We need a cable tie gun for the electricians, panel builders and installers who buy through the tool sellers we supply. They pull big nylon ties by hand today, get them half tight, and leave sharp tails that cut people. The tool should tighten the tie and trim the tail. It has to take straps 5 to 9 mm wide and 1 to 2.5 mm thick, with heads up to 13.5 x 13.8 mm. Users are happy to judge the tension by feel. They also need to be able to change their mind and take the tool off a tie that isn't cut yet.

For the big ties I want at least 300 N of pull for no more than 250 N of squeeze, and at least 25 mm of tail drawn per squeeze. It should open again by itself. Trimming must work wherever in the squeeze the tie comes tight, take no more than 120 N of hand force, and leave no more than 2.5 mm of stub. Keep it under 220 mm long and 350 g, and no more than 110 mm across the ends of the open grip, so it works in one hand. It will live in vans and tool bags, with damp and grit.

Think 20,000 a year, and cheap: this sells on price to people who lose tools. We're an ordinary hand tool maker. Between our own shop and regular suppliers we can get moulding, casting, machining, presswork, forging, welding, heat treatment, coating and plating, and the usual springs and fasteners.

---

**What the tie asks of the tool**

The tool must hold the tie's head still and draw the tail away from it. I design for a pull of 350 N, to leave some margin over the 300 N asked. The cut is a separate load: I take a peak of 300 N for the bevel to slice a 9 x 2.5 mm nylon strap, which needs a test. Sheared whole at about 60 MPa, it would take 1,350 N. The largest head is 13.8 mm wide, so the nose must take that between its walls.

**Two handles that spread their noses**

A pistol grip with a sliding gripper is the obvious alternative. Drawing 25 mm at 300 N takes 7.5 J, so a 250 N squeeze needs at least 30 mm of trigger travel, carried through a link to a guided slide in a housing. That is too many pieces for a cheap tool.

Two handles on one pin do the same work directly. They don't cross, so a squeeze spreads the noses. The upper nose carries the tie's head up, and the lower nose holds the tail.

The tail runs 62 mm ahead of the main pin. The squeeze is 32°, of which about 4° goes in shutting the grip, so 28° pulls: 62 x 0.489 = 30 mm. A 45 mm nose would draw only 22 mm. An 80 mm nose, with the hand centred 90 mm behind the pin, would need 300 x 80 / 90 = 267 N. At 62 mm the same hand needs 207 N.

**Handles from 1.5 mm sheet**

At 350 N of pull, a hand 105 mm behind the pin pushes with 207 N. Just behind the pin the upper handle's two walls are 17 mm deep. Taken alone they carry 207 x 90 / (3 x 17² / 6) = 129 MPa, which suits S355 steel.

Glass-filled nylon would need walls of about 4 mm to bring that to 48 MPa. The handles nest and the cutter lever straddles them, so the tool would grow to about 40 mm across the lever. In steel it is 24.8 mm, with 0.4 mm of play a side between nested walls.

The lower handle is a straight channel, 21 mm wide, so a progressive die can fold it and lance its spring anchors and stops from the same sheet. The upper handle has a bowed back and a changing width, which can't be folded along straight lines. It is formed between punch and die with a 3 mm inside radius, then trimmed and pierced.

**Gripping straps of any thickness**

A toothed pawl in the lower nose presses the strap against an anvil 11 mm from its pin. If all teeth stood at one radius of 10.5 mm, they would meet a 1 mm strap at 18° and a 2.5 mm strap at 36°, and the second needs a friction of 0.73 to hold. I put six teeth on a spiral that meets every strap at 25°. That needs 0.47, and the pull itself then turns the teeth tighter.

With a friction of 0.2 on the anvil, the thrust is 350 / (tan 25° + 0.2) = 525 N. A single tab folded from one wall would see over 1,000 MPa. So there is a tab from each wall, one behind the other, joined by a projection-welded pad. Between pad and wall, one tab carries 262 N x 4 mm / (9.7 x 1.5² / 6) = 288 MPa.

At rest the upper nose presses a horn on the pawl and holds the teeth 3 mm off the anvil. A tail goes in and comes out freely, with no release lever. With no strap in, a heel on the pawl stops the teeth 0.8 mm short of the anvil.

The pawl is three flat outlines stacked along its pin, so it is pressed from powder, sintered, drilled and hardened.

**The nose plate and the cut**

A separate 1.8 mm plate closes the upper nose. Flaps folded in from the walls would leave a seam along the blade's track. The plate's 4 x 10 mm inlet passes the strap and stops the head, and its thickness sets the stub. It is laser-welded through the walls, so no bead stands in the track.

A cutter worked by the last of the squeeze would fail, because a tight tie stops the handles at any angle. The blade therefore rides on the upper nose with its own thumb lever. It slides 5 mm under the plate, from 0.1 mm clear of the inlet to 0.9 mm past it. It is C45, hardened, with a 25° bevel.

Pushing the blade directly would take 300 N from the thumb. The lever carries a roller 14.3 mm from its pivot, and the thumb presses about 60 mm out. With some 45 N from the return spring, that is 345 x 14.3 / 60 = 82 N before friction.

**One spring for two returns**

An extension spring runs from the blade's heel to the lower handle's floor. It draws back the blade, which pushes the lever home, and because it pulls below the main pin it also opens the handles. Its rate is about 1.35 N/mm and it is stretched 17 mm at rest. That gives 23 N on a 23 mm arm, or about 4 N at the handle tips. A small torsion spring shuts the pawl.

**Bought parts and finish**

Springs, pins and guide rivets come from specialists. The pins are cold-headed shoulder rivets with hollow tails, so rolling the tail over doesn't pinch the joint. The pawl pin has the highest shear: 579 N, shared between two walls, gives 44 MPa in its 2.9 mm tail. The roller is turned from free-cutting bar and case-hardened. Handles and lever are powder coated; the blade's track is masked and greased.

**Order of assembly**

1. Weld the nose plate into the upper handle, then coat.
2. Put the pawl and its spring in the lower nose and set the pawl pin.
3. Lay the blade under the nose plate, set its two guide rivets, and hang the return spring on its heel.
4. Drop the spring's rear hook over its tab, swing the upper handle down between the lower one's ears, and set the main pin.
5. Hold the roller behind the heel, put the lever over both handles, and set the lever and drive pins.

**Check against the brief**

- Straps and heads: met for size. The inlet leaves 1 mm in width and 1.5 mm in thickness, the open pawl 0.5 mm; the head has 0.5 mm a side. The grip on a 1 mm strap is to be tested, since the heel lets the teeth bite only 0.2 mm into it; if it slips, the heel must be cut back.
- 300 N for 250 N of squeeze: met by calculation, 207 N with the hand at 90 mm and about 6 N more for the return spring, as long as the teeth hold.
- 25 mm per squeeze: met, about 30 mm.
- Opens by itself: to be tested. Over the last few degrees the spring must also open the pawl, and I estimate only about 2 N is left at the tips. If they stick, the pawl spring must be weaker.
- Comes off an uncut tie: met with the handles fully open; if the spring falls short, the user must spread them by hand.
- Cuts at any squeeze: to be tested with the handles fully closed. Blade and lever both ride on the upper handle, but there the roller just reaches the return spring's coil at the end of the cut. A longer front hook must clear it.
- Thumb force: not shown; 82 N before friction, on an assumed cutting force, but 332 N if the strap shears whole. The 120 N allows a cut of 120 x 60 / 14.3 - 45 = 458 N, less friction. If tests show more, the blade needs a slanted edge and more travel.
- Stub: met, 1.85 mm, or 2 mm with all the blade's play.
- Length: met, 195 mm open and about 204 mm closed.
- Grip: met, 92 mm over the handle ends; the lever stands at 100 mm.
- Mass: met, about 310 g.
- Damp and grit: to be tested. The track relies on its grease, and the blade, pawl and roller are only blackened; they need a better finish if they rust.
- Cost: not costed. At 20,000 a year I expect dies to pay, but die and piece prices must be worked out before release.

Some weak spots stay open. The anvil will probably reach yield locally at the ends of its welded pad, so it needs a longer pad, then a proof pull. The blade shears against an unhardened plate, whose edge will wear first; a run of cuts must settle whether it needs a hardenable steel. The tail must be threaded in end first, and the offcut pulled out by hand. With no tension limiter, a strong hand can break a narrow tie.

design.py (build123d, millimetres) builds the pieces and their assembly, and ends with product, the parts list, where each made piece names the folder of its shop programs. Its other words: bodies: what moves as one, the first standing still; joins: how the copies of a body hold; joints: a tree, each at 0 in the pose drawn; flexible: thin and springy; stops: copies that meet at the end of a range; followers: pushed along until they touch; springs: their two ends; order: each copy with the way it comes from, and how far; show: about six seconds of the product at work; stands: false if it is held, hung or bolted down; set: formed after fitting; yearly: how many are made in a year; spec: the ratings, loads, sizes and flows of such a product; turn: leaves its place by turning.

FILE: design.py
"""Cable tie gun for nylon ties 5 to 9 mm wide: two pressed handles, a toothed pawl, and a blade worked by a thumb lever."""

from math import acos, asin, atan2, cos, degrees, dist, exp, radians, sin, tan

from build123d import *


def turned(point, angle, origin=(0, 0)):
    """Where a point (x, z) lies when its frame is raised by angle and set at origin."""
    c, s = cos(radians(angle)), sin(radians(angle))
    return origin[0] + point[0] * c - point[1] * s, origin[1] + point[0] * s + point[1] * c


def tangent(tip, radius, side):
    """Length of a straight leg from a coil to tip, and the angle at which it leaves the coil."""
    reach = dist(tip, (0, 0))
    return (reach**2 - radius**2) ** 0.5, degrees(atan2(tip[1], tip[0]) + side * acos(radius / reach))


def allowance(angle, radius, thickness):
    """Flat length of a bend."""
    return radians(angle) * (radius + K_FACTOR * thickness)


def on_track(point):
    """A point of the nose plate's frame, in the upper handle's."""
    return turned(point, -TRACK_TILT, SHEAR_EDGE)


# The largest cable tie has a strap of 9 x 2.5 and a head of 13.5 x 13.8
INLET_L, INLET_W = 4, 10  # passes that strap at any slant to 27 degrees, and so straight down the anvil
NOSE_W = 17.8  # that head sits between the walls

# Sheet and fits. Outlines are rows of (x, z, corner radius).
SHEET, BEND_R = 1.5, 1.5  # S355MC, the cold-forming grade of S355
K_FACTOR, CORNER = 0.38, 0.8  # CORNER: the least radius on a punch
SIDE_PLAY, COAT = 0.4, 0.1  # between nested walls, and the powder between faces that meet
LOWER_W = 21
LEVER_W, WAIST_W = LOWER_W + 2 * (SIDE_PLAY + SHEET), LOWER_W - 2 * (SIDE_PLAY + SHEET)
PIN_HOLE, PAWL_HOLE, PIN_PLAY = 5, 4, 0.2
PIN_STEP = 1  # the hole in which a rivet's tail is set is so much smaller
FLOOR = -40.5  # the lower handle's back, from the main pin
JAW_ANGLE = 23  # the line between the noses, through the main pin
LEVER_ANGLE = 21  # the lever's back to that line
SHEAR_EDGE, TRACK_TILT = (-64, 2.7), 4  # the inlet's front edge lies over the anvil; the blade's track falls from it toward the roller
SQUEEZE, BLADE_TRAVEL = 32, 5  # the two strokes

# Cutter lever: origin on the lever pin, x along its back
LEVER_BACK, LEVER_FRONT, LEVER_TIP = 15.3, -10.3, 71.5
LEVER_SIDE = [(LEVER_FRONT, 20, 0), (LEVER_FRONT, -18.5, 1), (5.5, -23, 1.5), (25.8, 0.8, 7), (41, 3.3, 30), (52, 6.6, 40),
              (LEVER_TIP, 11, 3), (LEVER_TIP, 14.8, 1.5), (66, 20, 0)]
LEVER_CROWN = [(-20, 5.5), (32, 5.5), (46, 9), (80, 9)]  # x and outside radius: the back rounds off toward the thumb
DRIVE_ARM = 14.3  # from the lever pin to the drive pin
LEVER_SWING = LEVER_ANGLE + TRACK_TILT - degrees(asin(sin(radians(LEVER_ANGLE + TRACK_TILT)) - BLADE_TRAVEL / DRIVE_ARM))
ROLLER_D, ROLLER_L, ROLLER_EDGE = 7, LOWER_W, 0.2

# Nose plate: origin under the inlet's front edge, x along the blade's track.
# The press can't fold it from the walls, so it is laser-welded between them
PLATE_T, PLATE_REAR, PLATE_PLAY = 1.8, 32, 0.1  # its thickness is the length of the stub
LIP_X, LIP_W, LIP_R, LIP_CORNER = -3.4, NOSE_W + 2, 2.7, 1.5
LIP = [(37, 6.7), (47, 3.8)]  # each bend, and the outside length after it
SEAT_X = LIP_X + (LIP_R + PLATE_T) * tan(radians(LIP[0][0] / 2))  # ahead of this the lip lies on the walls' ends, which locate it
TONGUE_X = 21  # the welds end here, and a tongue runs on to guide the blade

# Upper handle: origin on the main pin, x along the line between the noses
LEVER_PIN = (-24.2, 9.8)
DRIVE_PIN = turned((0, -DRIVE_ARM), LEVER_ANGLE, LEVER_PIN)
UPPER_BACK = turned((LEVER_FRONT, LEVER_BACK - SHEET), LEVER_ANGLE, LEVER_PIN)[1]  # the lever's front edge rests on it
UPPER_R, GRIP_TOP = 4.5, 17.4
HUMP_AT, HUMP_R, HUMP_UP, HUMP_DOWN = 16, 8, 14, 31  # the back rises under the lever and ends its stroke
HUMP = turned((HUMP_R / cos(radians(HUMP_UP + HUMP_DOWN) / 2), 0), 90 - (HUMP_DOWN - HUMP_UP) / 2,
              turned((HUMP_AT, LEVER_BACK - SHEET - HUMP_R), LEVER_ANGLE - LEVER_SWING, LEVER_PIN))
UPPER_BOW = [(-80, UPPER_BACK, 0), (HUMP[0] - (HUMP[1] - UPPER_BACK) / tan(radians(HUMP_UP)), UPPER_BACK, 20), (*HUMP, HUMP_R),
             (HUMP[0] + (HUMP[1] - GRIP_TOP) / tan(radians(HUMP_DOWN)), GRIP_TOP, 6), (68, 14.1, 660), (140, -2.6, 0)]
NOSE_TAPER = [(-62, NOSE_W / 2, 60), (-48, LOWER_W / 2, 60)]
# From above: as wide as the lower handle where it meets it and carries the lever; then nested between the ears
UPPER_PLAN = [(-80, NOSE_W / 2, 0), *NOSE_TAPER, (-21, LOWER_W / 2, 8), (-13.5, WAIST_W / 2, 8), (15, WAIST_W / 2, 200), (140, 5.5, 0)]
RAMP_AT, RAMP_ANGLE = (-59, 0.4), 11  # the walls' edge rises here, and presses the pawl's horn
UPPER_SIDE = [(-68.4, 1.1, 0), (*turned((-5, 0), -RAMP_ANGLE, RAMP_AT), 1), (*RAMP_AT, 2), (-49.5, COAT, 0), (-45, COAT, 1), (-44, 0.9, 1),
              (-8.5, 0.9, 3), (-5, -6.5, 6), (13.6, -9.5, 3),  # the lug round the main pin
              (15, -0.2, 4), (66, -2.8, 600), (130.3, -11.6, 5), (133.2, -2, 3), (110, 25, 0), (-36, 25, 0),
              (-42.8, 16, 2), (-55.8, 9.9, 1), (-56, 7.8, 2), (-57.2, 6.2, 1), (-60.8, 6.2, 2), (-62, 5.5, 2),
              (*on_track((SEAT_X, PLATE_T + 0.2)), 0), (*on_track((SEAT_X, 1)), 0), (*on_track((LIP_X, 1)), 0)]

# Blade, in the nose plate's frame: it slides on two rivets, in grease
BLADE_T, BLADE_W, BLADE_R, BLADE_BEVEL = 1.5, 12.5, 2.25, 25
BLADE_PLAY, BLADE_GROUND = 0.2, 0.1  # its flat side is ground, and runs on the nose plate
BLADE_TOP = -0.05
BLADE_RAW = BLADE_TOP + BLADE_GROUND
BLADE_EDGE = INLET_L + 0.1  # straight and wider than the inlet, so the lands beside it carry the edge all the way across
HEEL_X = turned((DRIVE_PIN[0] - SHEAR_EDGE[0], DRIVE_PIN[1] - SHEAR_EDGE[1]), TRACK_TILT)[0] - ROLLER_D / 2
GUIDES, GUIDE_SLOT = (15.5, 24.5), 4
GUIDE_SPARE = 0.6  # at each end of the slot, so that the rivets never take the thumb's force
SLOT_ENDS = (GUIDES[0] - GUIDE_SPARE + PIN_PLAY / 2, GUIDES[1] + BLADE_TRAVEL + GUIDE_SPARE - PIN_PLAY / 2)
NECK_Z, NECK_W, NECK_L = -11.5, 3.5, 3  # two notches in the heel take the return spring's hook, as high as the roller allows
HEEL_END = NECK_Z - NECK_L / 2 - 2

# Lower handle: origin on the main pin, x along its back
FLOOR_FRONT, LOWER_TIP = -53.3, 128
ANVIL_X, ANVIL_TOP, ANVIL_FOOT, ANVIL_GAP = -60, -27.6, -37.3, 0.7  # two tabs, one from each wall, with a slit between them
PAD = (10, 3, 1.4)  # the outer tab backs the inner through an embossed pad, projection-welded in one shot: length, width, corner
ANVILS = [(-1, ANVIL_X - SHEET, LOWER_W - 2.5), (1, ANVIL_X - 2 * SHEET - ANVIL_GAP, LOWER_W - 1)]  # wall, front face, reach
WALL_FRONT = ANVIL_X + BEND_R  # stops where the tab's bend begins
END_RAKE = 0.5  # the floor ends short of the walls; its corners are drawn sharp
LOWER_SIDE = [(FLOOR_FRONT, FLOOR, 0), (LOWER_TIP - END_RAKE, FLOOR, 0), (LOWER_TIP, ANVIL_FOOT, 0), (LOWER_TIP, -30.2, 3.5),
              (84, -26.5, 500), (30.5, -24.8, 4), (4.8, 14, 8),
              (-7.8, 1.3, 2), (-11.5, 0.5, 2),  # this shoulder stays between the lever's cheeks
              (*turned((-15, 0), JAW_ANGLE), 0), (WALL_FRONT, WALL_FRONT * tan(radians(JAW_ANGLE)), CORNER),
              (WALL_FRONT, ANVIL_FOOT, 0), (FLOOR_FRONT - END_RAKE, ANVIL_FOOT, 0)]
NOTCH_FRONT, NOTCH_REAR, NOTCH_R, NOTCH_PLAY = -28.8, -13, 2, 0.8  # the roller swings clear in it
OUTLET = (11, 30, 4)  # a notch in the floor lets the tail out, and a pick in to hook the pawl spring: width, length, corner
PAWL_PIN = (-49, -26)
# Lanced tabs: root; width, length, corner, angle
LANCE_AT, LANCE = (-47, -8.5), (3, 4.6, 1.3, 90)  # for the pawl spring, in the upper handle's frame
CATCH_Z, CATCH = -33.5, (3.5, 5.5, 1, 90)  # in the far wall, ends the pawl's swing
ANCHOR_X, ANCHOR = 64, (3.5, 9, 1.5, 60)  # leans back, and so keeps the return spring's hook down
STOP_X, STOP, STOP_RELIEF = 122, (12, 9.9, CORNER, 90), SHEET  # the floor's end, turned up; the upper tip lands on it, behind the hand

# Pawl: a sintered cam, with its origin on its pin; drawn open, as the upper nose holds it at rest
PAWL_W, PAWL_HUB, PAWL_REACH = LOWER_W - 2 * SHEET - 0.6, 3.5, PAWL_PIN[0] - ANVIL_X
PAWL_SHUT, PAWL_OPEN = 30, 30  # it shuts by so much, and a tail may push it so much further open
CAM_ANGLE, CAM_GAP = 25, 0.8  # a spiral, which meets every strap at this angle; shut, it stays this far off the anvil
TEETH, TOOTH_STEP, TOOTH_H = 6, 6, 0.55
CAM_SHOULDER, CAM_FLANK = (-4.2, PAWL_HUB, 1.5), 10  # the ramp that leads the tail to the teeth, and the back that meets the catch
CHEEK_W, BOSS_L = 3.2, 3.6  # beside the strap: on the far side a horn and a heel, on the near side the spring's boss and peg
HORN_ARM, HORN_R, HEEL_R, PEG_R = 8.6, 2.2, 1.5, 1.3
RAMP_RISE = turned(turned(turned(PAWL_PIN, -JAW_ANGLE), 0, (-RAMP_AT[0], -RAMP_AT[1])), RAMP_ANGLE)[1]
HORN = turned((-HORN_ARM, 0), JAW_ANGLE - RAMP_ANGLE + degrees(asin((RAMP_RISE + HORN_R + COAT) / HORN_ARM)))
HEEL = turned((HEEL_R - PAWL_REACH, -5), PAWL_SHUT)  # lands on the anvil when no strap is in
PEG = turned((8.2, 0), 247)
CATCH_X = PAWL_PIN[0] + PAWL_HUB + BEND_R + SHEET

# Pawl spring: sits on the pawl's boss, shut in by the near wall; origin on the pawl pin
TORSION_WIRE, TORSION_R, TORSION_PITCH, TORSION_TURNS, TORSION_PRELOAD = 0.7, 4.1, 0.75, 3, 70
TORSION_Y, TORSION_PAST = -PAWL_W / 2 + 0.45, 2  # each leg runs on past its seat
TAB_SEAT = turned((LANCE_AT[0] - LANCE[0] / 2, LANCE_AT[1] - BEND_R - SHEET + 0.1), JAW_ANGLE, (-PAWL_PIN[0], -PAWL_PIN[1]))
TAB_LEG, WRAP_START = tangent(TAB_SEAT, TORSION_R + TORSION_WIRE / 2, 1)
PAWL_LEG, WRAP_END = tangent(PEG, TORSION_R + TORSION_WIRE / 2 + PEG_R, -1)
TORSION_WRAP = 360 * TORSION_TURNS + (WRAP_END - WRAP_START) % 360
TORSION_L = TORSION_PITCH * TORSION_WRAP / 360
LEG_TIPS = [turned((TORSION_R, -TAB_LEG - TORSION_PAST), WRAP_START), turned((TORSION_R, PAWL_LEG + TORSION_PAST), WRAP_END)]

# Return spring: draws the blade back and, pulling below the main pin, opens the handles
COIL_WIRE, COIL_D, COIL_TURNS, HOOK_L, HOOK_WRAP = 1.2, 8, 49, 7.5, 190  # a hook's throat is 2.9 wide, and slips over the blade's neck
HOOK_SEATS = (3, 2.7)  # from each hook's end to the middle of the neck, and of the tab
BLADE_HOOK = turned(on_track((HEEL_X - BLADE_T / 2, NECK_Z)), JAW_ANGLE)
ANCHOR_HOOK = turned((5.5, SHEET / 2), ANCHOR[3], (ANCHOR_X + (BEND_R + SHEET) * tan(radians(ANCHOR[3] / 2)), FLOOR))
COIL_L = dist(BLADE_HOOK, ANCHOR_HOOK) + sum(HOOK_SEATS)
COIL_ANGLE = degrees(atan2(ANCHOR_HOOK[1] - BLADE_HOOK[1], ANCHOR_HOOK[0] - BLADE_HOOK[0]))
COIL_ENDS = [turned((along - HOOK_SEATS[0], 0), COIL_ANGLE, BLADE_HOOK) for along in (0, COIL_L)]

# Shoulder rivets: running hole, length of the shank, the sheet that the tail is set in, and the head's diameter, height and dish.
# The pins' heads lie on the near side
PINS = {name: (hole, width - SHEET + 0.1, SHEET, across, 1.6, 0.35) for name, hole, width, across in (
    ("Main pin", PIN_HOLE, LOWER_W, 8), ("Lever pin", PIN_HOLE, LEVER_W, 8), ("Drive pin", PIN_HOLE, LEVER_W, 8.8), ("Pawl pin", PAWL_HOLE, LOWER_W, 7))}
GUIDE_RIVET = (GUIDE_SLOT, BLADE_T - BLADE_GROUND + BLADE_PLAY, PLATE_T, 7.5, 1.2, 0.1)
TAIL_PLAY, TAIL_BORE, CLINCH = 0.1, 0.7, 1.4  # the hollow and the rolled end, in diameters of the tail


def outline(rows):
    with BuildSketch() as shape:
        with BuildLine():
            FilletPolyline(*[row[:2] for row in rows], radius=[row[2] for row in rows], close=True)
        make_face()
    return shape.sketch


def plan(rows):
    """A symmetric outline from rows of (x, half the width, corner radius)."""
    return outline(rows + [(x, -y, r) for x, y, r in reversed(rows)])


def elbow(leg, reach, radius, t=SHEET):
    """A square bend in section: its outside corner is the origin, the leg runs along -x and the flange along +y."""
    return outline([(-leg, 0, 0), (0, 0, radius + t), (0, reach, 0), (-t, reach, 0), (-t, t, radius), (-leg, t, 0)])


def channel(width, height, radius):
    """A U in section, standing on y = 0."""
    half, inner = width / 2, width / 2 - SHEET
    return outline([(-half, height, 0), (-half, 0, radius + SHEET), (half, 0, radius + SHEET), (half, height, 0),
                    (inner, height, 0), (inner, SHEET, radius), (-inner, SHEET, radius), (-inner, height, 0)])


def tongue(width, length, corner):
    """From the origin along +x, with a rounded end."""
    return plan([(0, width / 2, 0), (length, width / 2, corner)])


def lanced_tab(width, length, corner, angle):
    """A tongue bent up from the sheet that lies on z = 0."""
    setback, inset = (BEND_R + SHEET) * tan(radians(angle / 2)), SHEET * tan(radians(angle / 2))
    reach = setback + length - allowance(angle, BEND_R, SHEET)
    with BuildPart() as tab:
        with BuildSketch(Plane.XZ):
            add(outline([(-1, 0, 0), (setback, 0, BEND_R + SHEET), *[(*turned((reach, z), angle, (setback, 0)), 0) for z in (0, SHEET)],
                         (setback - inset, SHEET, BEND_R), (-1, SHEET, 0)]))
        extrude(amount=width / 2, both=True)
        fillet(tab.faces().sort_by(Axis.Z)[-1].edges().sort_by(SortBy.LENGTH)[:2], corner)
    return tab.part


def lower_side():
    with BuildSketch() as notch:
        with Locations(LEVER_PIN):
            Circle(DRIVE_ARM + ROLLER_D / 2 + NOTCH_PLAY)
        with Locations((NOTCH_FRONT, 0)):
            Rectangle(NOTCH_REAR - NOTCH_FRONT, 20, align=(Align.MIN, Align.CENTER), mode=Mode.INTERSECT)
        fillet(notch.vertices().sort_by(Axis.Y)[:2], NOTCH_R)
    with BuildSketch() as side:
        add(outline(LOWER_SIDE))
        add(notch.sketch, rotation=JAW_ANGLE, mode=Mode.SUBTRACT)
        fillet([side.vertices().sort_by_distance(turned((x, 0), JAW_ANGLE))[0] for x in (NOTCH_FRONT, NOTCH_REAR)], 1)
    return side.sketch


def floor_notches():
    """The outlet, and the room round the stop tab."""
    with BuildSketch() as notches:
        with Locations((FLOOR_FRONT - 1, 0)):
            add(tongue(OUTLET[0], OUTLET[1] + 1, OUTLET[2]))
        with Locations((STOP_X - STOP_RELIEF, 0)), GridLocations(0, STOP[0] + STOP_RELIEF, 1, 2):
            add(tongue(STOP_RELIEF, STOP[1] + 2, 0))
    return notches.sketch


def make_lower_handle():
    x, z = turned(LANCE_AT, JAW_ANGLE)
    down_x, down_z = turned((0, -1), JAW_ANGLE)
    lances = [(Plane((x, -LOWER_W / 2, z), (down_x, 0, down_z), (0, 1, 0)), LANCE),
              (Plane((CATCH_X, LOWER_W / 2, CATCH_Z), (-1, 0, 0), (0, -1, 0)), CATCH),
              (Plane((ANCHOR_X, 0, FLOOR)), ANCHOR), (Plane((STOP_X, 0, FLOOR)), STOP)]
    with BuildPart() as handle:
        with BuildSketch(Plane.YZ), Locations((0, FLOOR)):
            add(channel(LOWER_W, 60, BEND_R))
        extrude(amount=LOWER_TIP, both=True)
        with BuildSketch(Plane.XZ):
            add(lower_side())
        extrude(amount=LOWER_W, both=True, mode=Mode.INTERSECT)
        with BuildSketch(Plane.XY.offset(FLOOR)):
            add(floor_notches())
        extrude(amount=SHEET, mode=Mode.SUBTRACT)
        for wall, front, reach in ANVILS:
            with BuildSketch(Plane((front, wall * LOWER_W / 2, ANVIL_FOOT), (-1, 0, 0), (0, 0, wall))):
                add(elbow(WALL_FRONT - front + 1, reach, BEND_R))
            extrude(amount=ANVIL_TOP - ANVIL_FOOT, dir=(0, 0, 1))
        for depth, mode in ((SHEET, Mode.ADD), (2 * SHEET, Mode.SUBTRACT)):
            with BuildSketch(Plane.YZ.offset(ANVIL_X - depth)), Locations((0, (ANVIL_TOP + ANVIL_FOOT) / 2)):
                RectangleRounded(*PAD)
            extrude(amount=-ANVIL_GAP, taper=-45, mode=mode)
        for plane, sizes in lances:
            with BuildSketch(plane):
                add(tongue(*sizes[:3]))
            extrude(amount=SHEET, mode=Mode.SUBTRACT)
            add(plane * lanced_tab(*sizes))
        for side, step in ((1, 0), (-1, PIN_STEP)):
            with BuildSketch(Plane.XZ):
                Circle((PIN_HOLE - step) / 2)
                with Locations(PAWL_PIN):
                    Circle((PAWL_HOLE - step) / 2)
            extrude(amount=side * LOWER_W, mode=Mode.SUBTRACT)
    return handle.part


def upper_form(inset):
    """The room within the upper handle's outside (inset 0) or inside (inset SHEET)."""
    with BuildPart() as form:
        with BuildSketch(Plane.XZ):
            add(outline([*UPPER_BOW, (UPPER_BOW[-1][0], -25, 0), (UPPER_BOW[0][0], -25, 0)]))
            offset(amount=-inset)
        extrude(amount=LOWER_W, both=True)
        with BuildSketch():
            add(plan(UPPER_PLAN))
            offset(amount=-inset)
        extrude(amount=30, both=True, mode=Mode.INTERSECT)
        fillet([e for e in form.edges() if e.bounding_box().min.Z > -20 and e.bounding_box().size.X > 0.01], UPPER_R - inset)
    return form.part


def plate_section():
    """The nose plate from the side."""
    corner, heading = (LIP_X, PLATE_T), 180
    top, under = [(PLATE_REAR, PLATE_T, 0)], [(PLATE_REAR, 0, 0)]
    for bend, length in LIP:
        top.append((*corner, LIP_R + PLATE_T))
        under.append((*turned((-PLATE_T * tan(radians(bend / 2)), PLATE_T), heading, corner), LIP_R))
        heading += bend
        corner = turned((length, 0), heading, corner)
    return outline([*top, (*corner, 0), (*turned((0, PLATE_T), heading, corner), 0), *under[::-1]])


def plate_plan(front):
    """The nose plate from above: the lip, out to front, and the flat between the walls."""
    taper = [(x - SHEAR_EDGE[0], half - SHEET - PLATE_PLAY, radius) for x, half, radius in NOSE_TAPER]
    neck, wide = taper[0][1], taper[1][1]
    return plan([(front, LIP_W / 2, LIP_CORNER), (SEAT_X, LIP_W / 2, 0), (SEAT_X, neck, 0), (*taper[0][:2], 20), taper[1],
                 (TONGUE_X, wide, CORNER), (TONGUE_X, BLADE_W / 2, CORNER), (PLATE_REAR, BLADE_W / 2, CORNER)])


def make_upper_handle():
    with BuildSketch() as lip:
        add(plate_section())
        split(bisect_by=Plane.YZ.offset(SEAT_X), keep=Keep.BOTTOM)
    with BuildPart() as handle:
        add(upper_form(0))
        add(upper_form(SHEET), mode=Mode.SUBTRACT)
        with BuildSketch(Plane.XZ):
            add(outline(UPPER_SIDE))
            with Locations(SHEAR_EDGE):
                add(lip.sketch, rotation=-TRACK_TILT, mode=Mode.SUBTRACT)
            with Locations((0, 0), LEVER_PIN):
                Circle(PIN_HOLE / 2, mode=Mode.SUBTRACT)
        extrude(amount=LOWER_W, both=True, mode=Mode.INTERSECT)
    return handle.part


def make_nose_plate():
    with BuildPart() as plate:
        with BuildSketch(Plane.XZ):
            add(plate_section())
        extrude(amount=LIP_W / 2, both=True)
        fillet(plate.faces().sort_by(Axis.Z)[0].edges().sort_by(SortBy.LENGTH)[:2], LIP_CORNER)
        with BuildSketch():
            add(plate_plan(-20))
            RectangleRounded(INLET_L, INLET_W, CORNER, align=(Align.MIN, Align.CENTER), mode=Mode.SUBTRACT)
            with Locations(*[(x, 0) for x in GUIDES]):
                Circle((GUIDE_SLOT - PIN_STEP) / 2, mode=Mode.SUBTRACT)
        extrude(amount=20, both=True, mode=Mode.INTERSECT)
    return plate.part


def lever_form(inset):
    """The room within the lever's outside (inset 0) or inside (inset SHEET)."""
    with BuildPart() as form:
        for x, radius in LEVER_CROWN:
            with BuildSketch(Plane.YZ.offset(x)):
                half, top = LEVER_W / 2 - inset, LEVER_BACK - inset
                add(outline([(-half, -35, 0), (half, -35, 0), (half, top, radius - inset), (-half, top, radius - inset)]))
        loft(ruled=True)
    return form.part


def make_cutter_lever():
    with BuildPart() as lever:
        add(lever_form(0))
        add(lever_form(SHEET), mode=Mode.SUBTRACT)
        with BuildSketch(Plane.XZ):
            add(outline(LEVER_SIDE))
        extrude(amount=LEVER_W, both=True, mode=Mode.INTERSECT)
        for side, step in ((1, 0), (-1, PIN_STEP)):
            with BuildSketch(Plane.XZ), Locations((0, 0), (0, -DRIVE_ARM)):
                Circle((PIN_HOLE - step) / 2)
            extrude(amount=side * LEVER_W, mode=Mode.SUBTRACT)
    return lever.part


def blade_notches():
    with BuildSketch() as notches:
        with GridLocations(NECK_W + BLADE_W, 0, 2, 1):
            SlotOverall(BLADE_W, NECK_L)
    return notches.sketch

def make_blade():
    with BuildPart() as blade:
        with BuildSketch(Plane((HEEL_X, 0, BLADE_RAW), (1, 0, 0), (0, 1, 0))):
            add(elbow(HEEL_X - BLADE_EDGE, BLADE_RAW - HEEL_END, BLADE_R, BLADE_T))
        extrude(amount=BLADE_W / 2, both=True)
        fillet(blade.edges().filter_by(Axis.X).group_by(Axis.Z)[0], CORNER)
        with BuildSketch(Plane.XY.offset(BLADE_TOP)), Locations((sum(SLOT_ENDS) / 2, 0)):
            SlotCenterToCenter(SLOT_ENDS[1] - SLOT_ENDS[0], GUIDE_SLOT)
        extrude(amount=-BLADE_T, mode=Mode.SUBTRACT)
        with BuildSketch(Plane.YZ.offset(HEEL_X)), Locations((0, NECK_Z)):
            add(blade_notches())
        extrude(amount=-BLADE_T, mode=Mode.SUBTRACT)
        split(bisect_by=Plane.XY.offset(BLADE_TOP), keep=Keep.BOTTOM)
        split(bisect_by=Plane((BLADE_EDGE, 0, BLADE_TOP), z_dir=(tan(radians(BLADE_BEVEL)), 0, 1)))
    return blade.part


def pawl_cam():
    """Hub, ramp and teeth. Each tooth's steep face looks toward the outlet."""
    rows = [(0, PAWL_HUB, 0), CAM_SHOULDER]
    for angle in range(0, TEETH * TOOTH_STEP, TOOTH_STEP):
        radius = (PAWL_REACH - CAM_GAP) / cos(radians(CAM_ANGLE)) * exp(radians(angle - CAM_ANGLE) * tan(radians(CAM_ANGLE)))
        tip = turned((-radius, 0), angle + PAWL_SHUT)
        rows += [(*tip, 0), (*turned((TOOTH_H, 0), angle + PAWL_SHUT - CAM_ANGLE, tip), 0)]
    with BuildSketch() as cam:
        Circle(PAWL_HUB)
        add(outline([*rows, (*turned((PAWL_HUB, -CAM_FLANK), -PAWL_OPEN), 1), (*turned((PAWL_HUB, 0), -PAWL_OPEN), 0)]))
    return cam.sketch


def pawl_cheek():
    with BuildSketch() as cheek:
        add(pawl_cam())
        for centre, radius in ((HORN, HORN_R), (HEEL, HEEL_R)):
            SlotCenterPoint(Vector(centre) * 0.7, centre, 2 * radius)
    return cheek.sketch


def pawl_studs():
    with BuildSketch() as studs:
        Circle(PAWL_HUB)
        with Locations(PEG):
            Circle(PEG_R)
    return studs.sketch


def pawl_levels():
    """Each outline, and how far it reaches from the far face."""
    return [(pawl_cheek(), CHEEK_W), (pawl_cam(), PAWL_W - BOSS_L), (pawl_studs(), PAWL_W)]


def make_pawl():
    with BuildPart() as pawl:
        for shape, length in pawl_levels():
            with BuildSketch(Plane.XZ.offset(-PAWL_W / 2)):
                add(shape)
            extrude(amount=length)
        Cylinder(PAWL_HOLE / 2, PAWL_W, rotation=(90, 0, 0), mode=Mode.SUBTRACT)
    return pawl.part


def make_roller():
    with BuildPart() as roller:
        Cylinder(ROLLER_D / 2, ROLLER_L)
        chamfer(roller.edges().filter_by(GeomType.CIRCLE), ROLLER_EDGE)
        Hole(PIN_HOLE / 2)
    return roller.part


def spun(rows):
    with BuildPart() as body:
        with BuildSketch(Plane.XZ):
            add(outline(rows))
        revolve(axis=Axis.Z)
    return body.part


def rivet_body(hole, length, sheet, across, high, dish):
    """Dished head and shank; the shoulder seats on z = 0, so that setting the tail can't pinch the joint."""
    shank, top, rim = (hole - PIN_PLAY) / 2, -length - high, 0.28 * across
    return [(0, top + dish, 0), (rim, top + dish, 0), (rim + dish, top, 0), (across / 2, top, 0.6 * high), (across / 2, -length, 0.2),
            (shank, -length, 0), (shank, 0, 0), ((hole - PIN_STEP - TAIL_PLAY) / 2, 0, 0)]


def make_rivet(hole, length, sheet, *head):
    """A shoulder rivet whose hollow tail is rolled over."""
    body = rivet_body(hole, length, sheet, *head)
    tail = body[-1][0]
    bore, roll = TAIL_BORE * tail, 1.5 * (1 - TAIL_BORE) * tail
    return spun([*body, (tail, sheet, 0), (CLINCH * tail, sheet, 0), (CLINCH * tail, sheet + roll, 0.7 * roll), (bore, sheet + roll, 0.7 * roll),
                 (bore, sheet, 0), (0, sheet - bore / 3, 0)])


def make_pawl_spring():
    """One leg bears on the wall's tab, the other on the pawl's peg; the coil is drawn as a plain ring."""
    with BuildPart() as spring:
        with BuildSketch(Plane.XZ.offset(TORSION_PITCH / 2 - TORSION_Y)):
            Circle(TORSION_R + TORSION_PITCH / 2)
            Circle(TORSION_R - TORSION_PITCH / 2, mode=Mode.SUBTRACT)
        extrude(amount=-TORSION_L - TORSION_PITCH)
        for tip, angle, y in zip(LEG_TIPS, (WRAP_START, WRAP_END), (TORSION_Y, TORSION_Y + TORSION_L)):
            with BuildLine():
                leg = Line(*[(x, y, z) for x, z in (tip, turned((TORSION_R, 0), angle))])
            with BuildSketch(Plane(leg @ 0, z_dir=leg % 0)):
                Circle(TORSION_WIRE / 2)
            extrude(amount=leg.length)
    return spring.part


def make_return_spring():
    loop = (COIL_D - COIL_WIRE) / 2
    with BuildPart() as spring:
        with BuildSketch(Plane.XY.offset(HOOK_L)):
            Circle(COIL_D / 2)
            Circle(COIL_D / 2 - COIL_WIRE, mode=Mode.SUBTRACT)
        extrude(amount=COIL_L - 2 * HOOK_L)
        for plane in (Plane((0, 0, COIL_D / 2), (-1, 0, 0), (0, -1, 0)), Plane((0, 0, COIL_L - COIL_D / 2), (-1, 0, 0), (0, 1, 0))):
            with BuildLine(plane) as hook:
                Line((loop, COIL_D / 2 - HOOK_L), (loop, 0))
                CenterArc((0, 0), loop, 0, HOOK_WRAP)
            with BuildSketch(Plane(hook.wire() @ 0, z_dir=hook.wire() % 0)):
                Circle(COIL_WIRE / 2 - 0.01)
            sweep(path=hook.wire())
    return spring.part


def at(point, y=0):
    """A point of the lower handle's frame, in the product."""
    return [point[0], y, point[1] - FLOOR]


def on_jaw(point, y=0):
    return at(turned(point, JAW_ANGLE), y)


def jaw_way(x, z, tilt=0):
    x, z = turned((x, z), JAW_ANGLE - tilt)
    return [x, 0, z]


if __name__ == "__main__":
    jaw = Location(at((0, 0)), (0, -JAW_ANGLE, 0))
    track = Location(on_jaw(SHEAR_EDGE), (0, TRACK_TILT - JAW_ANGLE, 0))
    across = (-90, 0, 0)
    assembly = Compound(children=[
        Location(at((0, 0))) * make_lower_handle(),  # Lower handle-1
        jaw * make_upper_handle(),  # Upper handle-1
        track * make_nose_plate(),  # Nose plate-1
        track * make_blade(),  # Blade-1
        *[track * Pos(x, 0) * make_rivet(*GUIDE_RIVET) for x in GUIDES],  # Guide rivet
        Location(on_jaw(LEVER_PIN), (0, -JAW_ANGLE - LEVER_ANGLE, 0)) * make_cutter_lever(),  # Cutter lever-1
        Location(on_jaw(DRIVE_PIN), across) * make_roller(),  # Roller-1
        Location(at(PAWL_PIN)) * make_pawl(),  # Pawl-1
        Location(at(PAWL_PIN)) * make_pawl_spring(),  # Pawl spring-1
        Location(at(COIL_ENDS[0]), (0, 90 - COIL_ANGLE, 90)) * make_return_spring(),  # Return spring-1
        Location(at((0, 0), LOWER_W / 2 - SHEET), across) * make_rivet(*PINS["Main pin"]),  # Main pin-1
        Location(on_jaw(LEVER_PIN, LEVER_W / 2 - SHEET), across) * make_rivet(*PINS["Lever pin"]),  # Lever pin-1
        Location(on_jaw(DRIVE_PIN, LEVER_W / 2 - SHEET), across) * make_rivet(*PINS["Drive pin"]),  # Drive pin-1
        Location(at(PAWL_PIN, LOWER_W / 2 - SHEET), across) * make_rivet(*PINS["Pawl pin"]),  # Pawl pin-1
    ])

PULL, CUT_FORCE = 350, 300  # newtons on a 9 x 2.5 nylon tie: to tighten it, and the peak to cut it with this bevel
PINCH = round(PULL / (tan(radians(CAM_ANGLE)) + 0.2))  # the cam's thrust, with a friction of 0.2 on the anvil
PAINT = "#b5a6a3 paint"
FROM_FRONT = {"from": [0, -1, 0], "travel": 35}
product = {
    "name": "Cable tie gun",
    "yearly": 20000,
    "pieces": {
        "Lower handle": {"folder": "lower_handle", "material": "structural steel S355", "finish": PAINT},
        "Upper handle": {"folder": "upper_handle", "material": "structural steel S355", "finish": PAINT},
        "Nose plate": {"folder": "nose_plate", "material": "structural steel S355", "finish": PAINT},
        "Cutter lever": {"folder": "cutter_lever", "material": "structural steel S355", "finish": PAINT},
        "Blade": {"folder": "blade", "material": "steel C45", "finish": "blackened steel"},
        "Pawl": {"folder": "pawl", "material": "sintered steel", "finish": "blackened steel"},
        "Roller": {"folder": "roller", "material": "free-cutting steel 11SMnPb30", "finish": "blackened steel"},
        "Pawl spring": {"folder": "pawl_spring", "material": "spring steel", "finish": "zinc steel", "flexible": True},
        "Return spring": {"folder": "return_spring", "material": "spring steel", "finish": "zinc steel"},
        "Guide rivet": {"folder": "guide_rivet", "material": "cold-heading steel C10C", "finish": "zinc steel", "set": True},
        **{name: {"folder": name.lower().replace(" ", "_"), "material": "cold-heading steel C10C", "finish": "nickel", "set": True} for name in PINS},
    },
    "bodies": {
        "lower": ["Lower handle-1", "Main pin-1", "Pawl pin-1"],
        "upper": ["Upper handle-1", "Nose plate-1", "Guide rivet-1", "Guide rivet-2"],
        "lever": ["Cutter lever-1", "Lever pin-1", "Drive pin-1"],
        "roller": ["Roller-1"],
        "blade": ["Blade-1"],
        "pawl": ["Pawl-1"],
    },
    "joins": [["Nose plate-1", "Upper handle-1", "weld"],  # by laser, through each wall into the plate's edge: no bead stands in seat or track
              ["Guide rivet-1", "Nose plate-1", "stake"], ["Guide rivet-2", "Nose plate-1", "stake"],
              ["Main pin-1", "Lower handle-1", "stake"], ["Pawl pin-1", "Lower handle-1", "stake"],
              ["Lever pin-1", "Cutter lever-1", "stake"], ["Drive pin-1", "Cutter lever-1", "stake"]],
    "joints": [
        {"name": "squeeze", "type": "hinge", "on": "lower", "moves": "upper", "at": at((0, 0)), "axis": [0, 1, 0], "range": [0, SQUEEZE]},
        {"name": "cut", "type": "hinge", "on": "upper", "moves": "lever", "at": on_jaw(LEVER_PIN), "axis": [0, 1, 0], "range": [0, LEVER_SWING]},
        {"name": "roller", "type": "hinge", "on": "lever", "moves": "roller", "at": on_jaw(DRIVE_PIN), "axis": [0, 1, 0]},
        {"name": "blade", "type": "slide", "on": "upper", "moves": "blade", "at": on_jaw(on_track((GUIDES[0], BLADE_TOP))), "axis": jaw_way(-1, 0, TRACK_TILT),
         "range": [0, BLADE_TRAVEL + GUIDE_SPARE]},
        {"name": "grip", "type": "hinge", "on": "lower", "moves": "pawl", "at": at(PAWL_PIN), "axis": [0, -1, 0], "range": [-PAWL_SHUT, PAWL_OPEN]},
    ],
    # The pawl shuts in the first 4 degrees of a squeeze; at rest the upper nose holds it open, so a tail goes in and comes out freely
    "followers": [{"joint": "blade", "between": ["Blade-1", "Roller-1"], "toward": -1},
                  {"joint": "grip", "between": ["Pawl-1", "Upper handle-1"], "toward": -1}],
    "stops": [
        {"joint": "squeeze", "at": 0, "between": ["Upper handle-1", "Lower handle-1"]},
        {"joint": "squeeze", "at": SQUEEZE, "between": ["Upper handle-1", "Lower handle-1"]},
        {"joint": "cut", "at": 0, "between": ["Cutter lever-1", "Upper handle-1"]},
        {"joint": "cut", "at": LEVER_SWING, "between": ["Cutter lever-1", "Upper handle-1"]},
        {"joint": "blade", "at": BLADE_TRAVEL + GUIDE_SPARE, "between": ["Blade-1", "Guide rivet-2"]},
        {"joint": "grip", "at": PAWL_OPEN, "between": ["Pawl-1", "Lower handle-1"]},
        {"joint": "grip", "at": -PAWL_SHUT, "between": ["Pawl-1", "Lower handle-1"]},
    ],
    "springs": [
        {"copy": "Return spring-1", "from": ["blade", at(COIL_ENDS[0])], "to": ["lower", at(COIL_ENDS[1])]},
        {"copy": "Pawl spring-1", "from": ["lower", at(turned(LEG_TIPS[0], 0, PAWL_PIN), TORSION_Y)],
         "to": ["pawl", at(turned(LEG_TIPS[1], 0, PAWL_PIN), TORSION_Y + TORSION_L)]},
    ],
    "order": [
        {"put": ["Lower handle-1"]},
        {"group": "pawl", "steps": [{"put": ["Pawl-1"]}, {"put": ["Pawl spring-1"], **FROM_FRONT}]},
        {"put": ["@pawl"], "from": [0, 0, 1], "travel": 30},
        {"put": ["Pawl pin-1"], **FROM_FRONT},
        {"group": "upper", "steps": [
            {"put": ["Upper handle-1"]},
            {"put": ["Nose plate-1"], "path": [jaw_way(0, 12.5), jaw_way(-45, 0)]},  # a jig on the lever pin's holes sets its slope
            {"put": ["Blade-1"], "from": jaw_way(0, -1), "travel": 30},
            {"put": ["Guide rivet-1", "Guide rivet-2"], "from": jaw_way(0, -1, TRACK_TILT), "travel": 30},
            {"put": ["Return spring-1"], **FROM_FRONT}]},  # its hook slips sideways onto the blade's neck
        # The spring's rear hook drops over its tab; the nose is drawn forward against it and swung down, and a slave pin lines up the holes
        {"put": ["@upper"], "from": [0.5, 0, 0.87], "travel": 60, "turn": {"at": at(ANCHOR_HOOK), "axis": [0, 1, 0], "angle": 6}},
        {"put": ["Main pin-1"], **FROM_FRONT},
        {"put": ["Roller-1"], **FROM_FRONT},
        {"put": ["Cutter lever-1"], "from": jaw_way(0, 1), "travel": 50},
        {"put": ["Lever pin-1", "Drive pin-1"], **FROM_FRONT},
    ],
    "show": [
        {"move": {"squeeze": SQUEEZE}, "seconds": 1.2},
        {"move": {"squeeze": 0}, "seconds": 1},
        {"move": {"squeeze": 15}, "seconds": 1},
        {"move": {"cut": LEVER_SWING}, "seconds": 1},
        {"move": {"cut": 0}, "seconds": 0.8},
        {"move": {"squeeze": 0}, "seconds": 1},
    ],
    "stands": False,
    "spec": {
        "size": [195, None, None],
        "grams": 310,
        "work": [{"drive": "cut", "by": "finger", "out": "blade", "travel": BLADE_TRAVEL, "newtons": CUT_FORCE}],  # pressed with the thumb
        "loads": [{"on": "Nose plate-1", "newtons": PULL, "way": jaw_way(0, -1), "at": on_jaw(on_track((0, PLATE_T)))},
                  {"on": "Pawl-1", "newtons": PULL, "way": [0, 0, 1], "at": at(turned((CAM_GAP - PAWL_REACH, -4.8), PAWL_SHUT, PAWL_PIN))},
                  {"on": "Lower handle-1", "newtons": PINCH, "way": [-1, 0, 0], "at": at((ANVIL_X, (ANVIL_TOP + ANVIL_FOOT) / 2))},
                  {"joint": "squeeze", "newtons": 200}, {"joint": "cut", "newtons": 100}],
    },
}
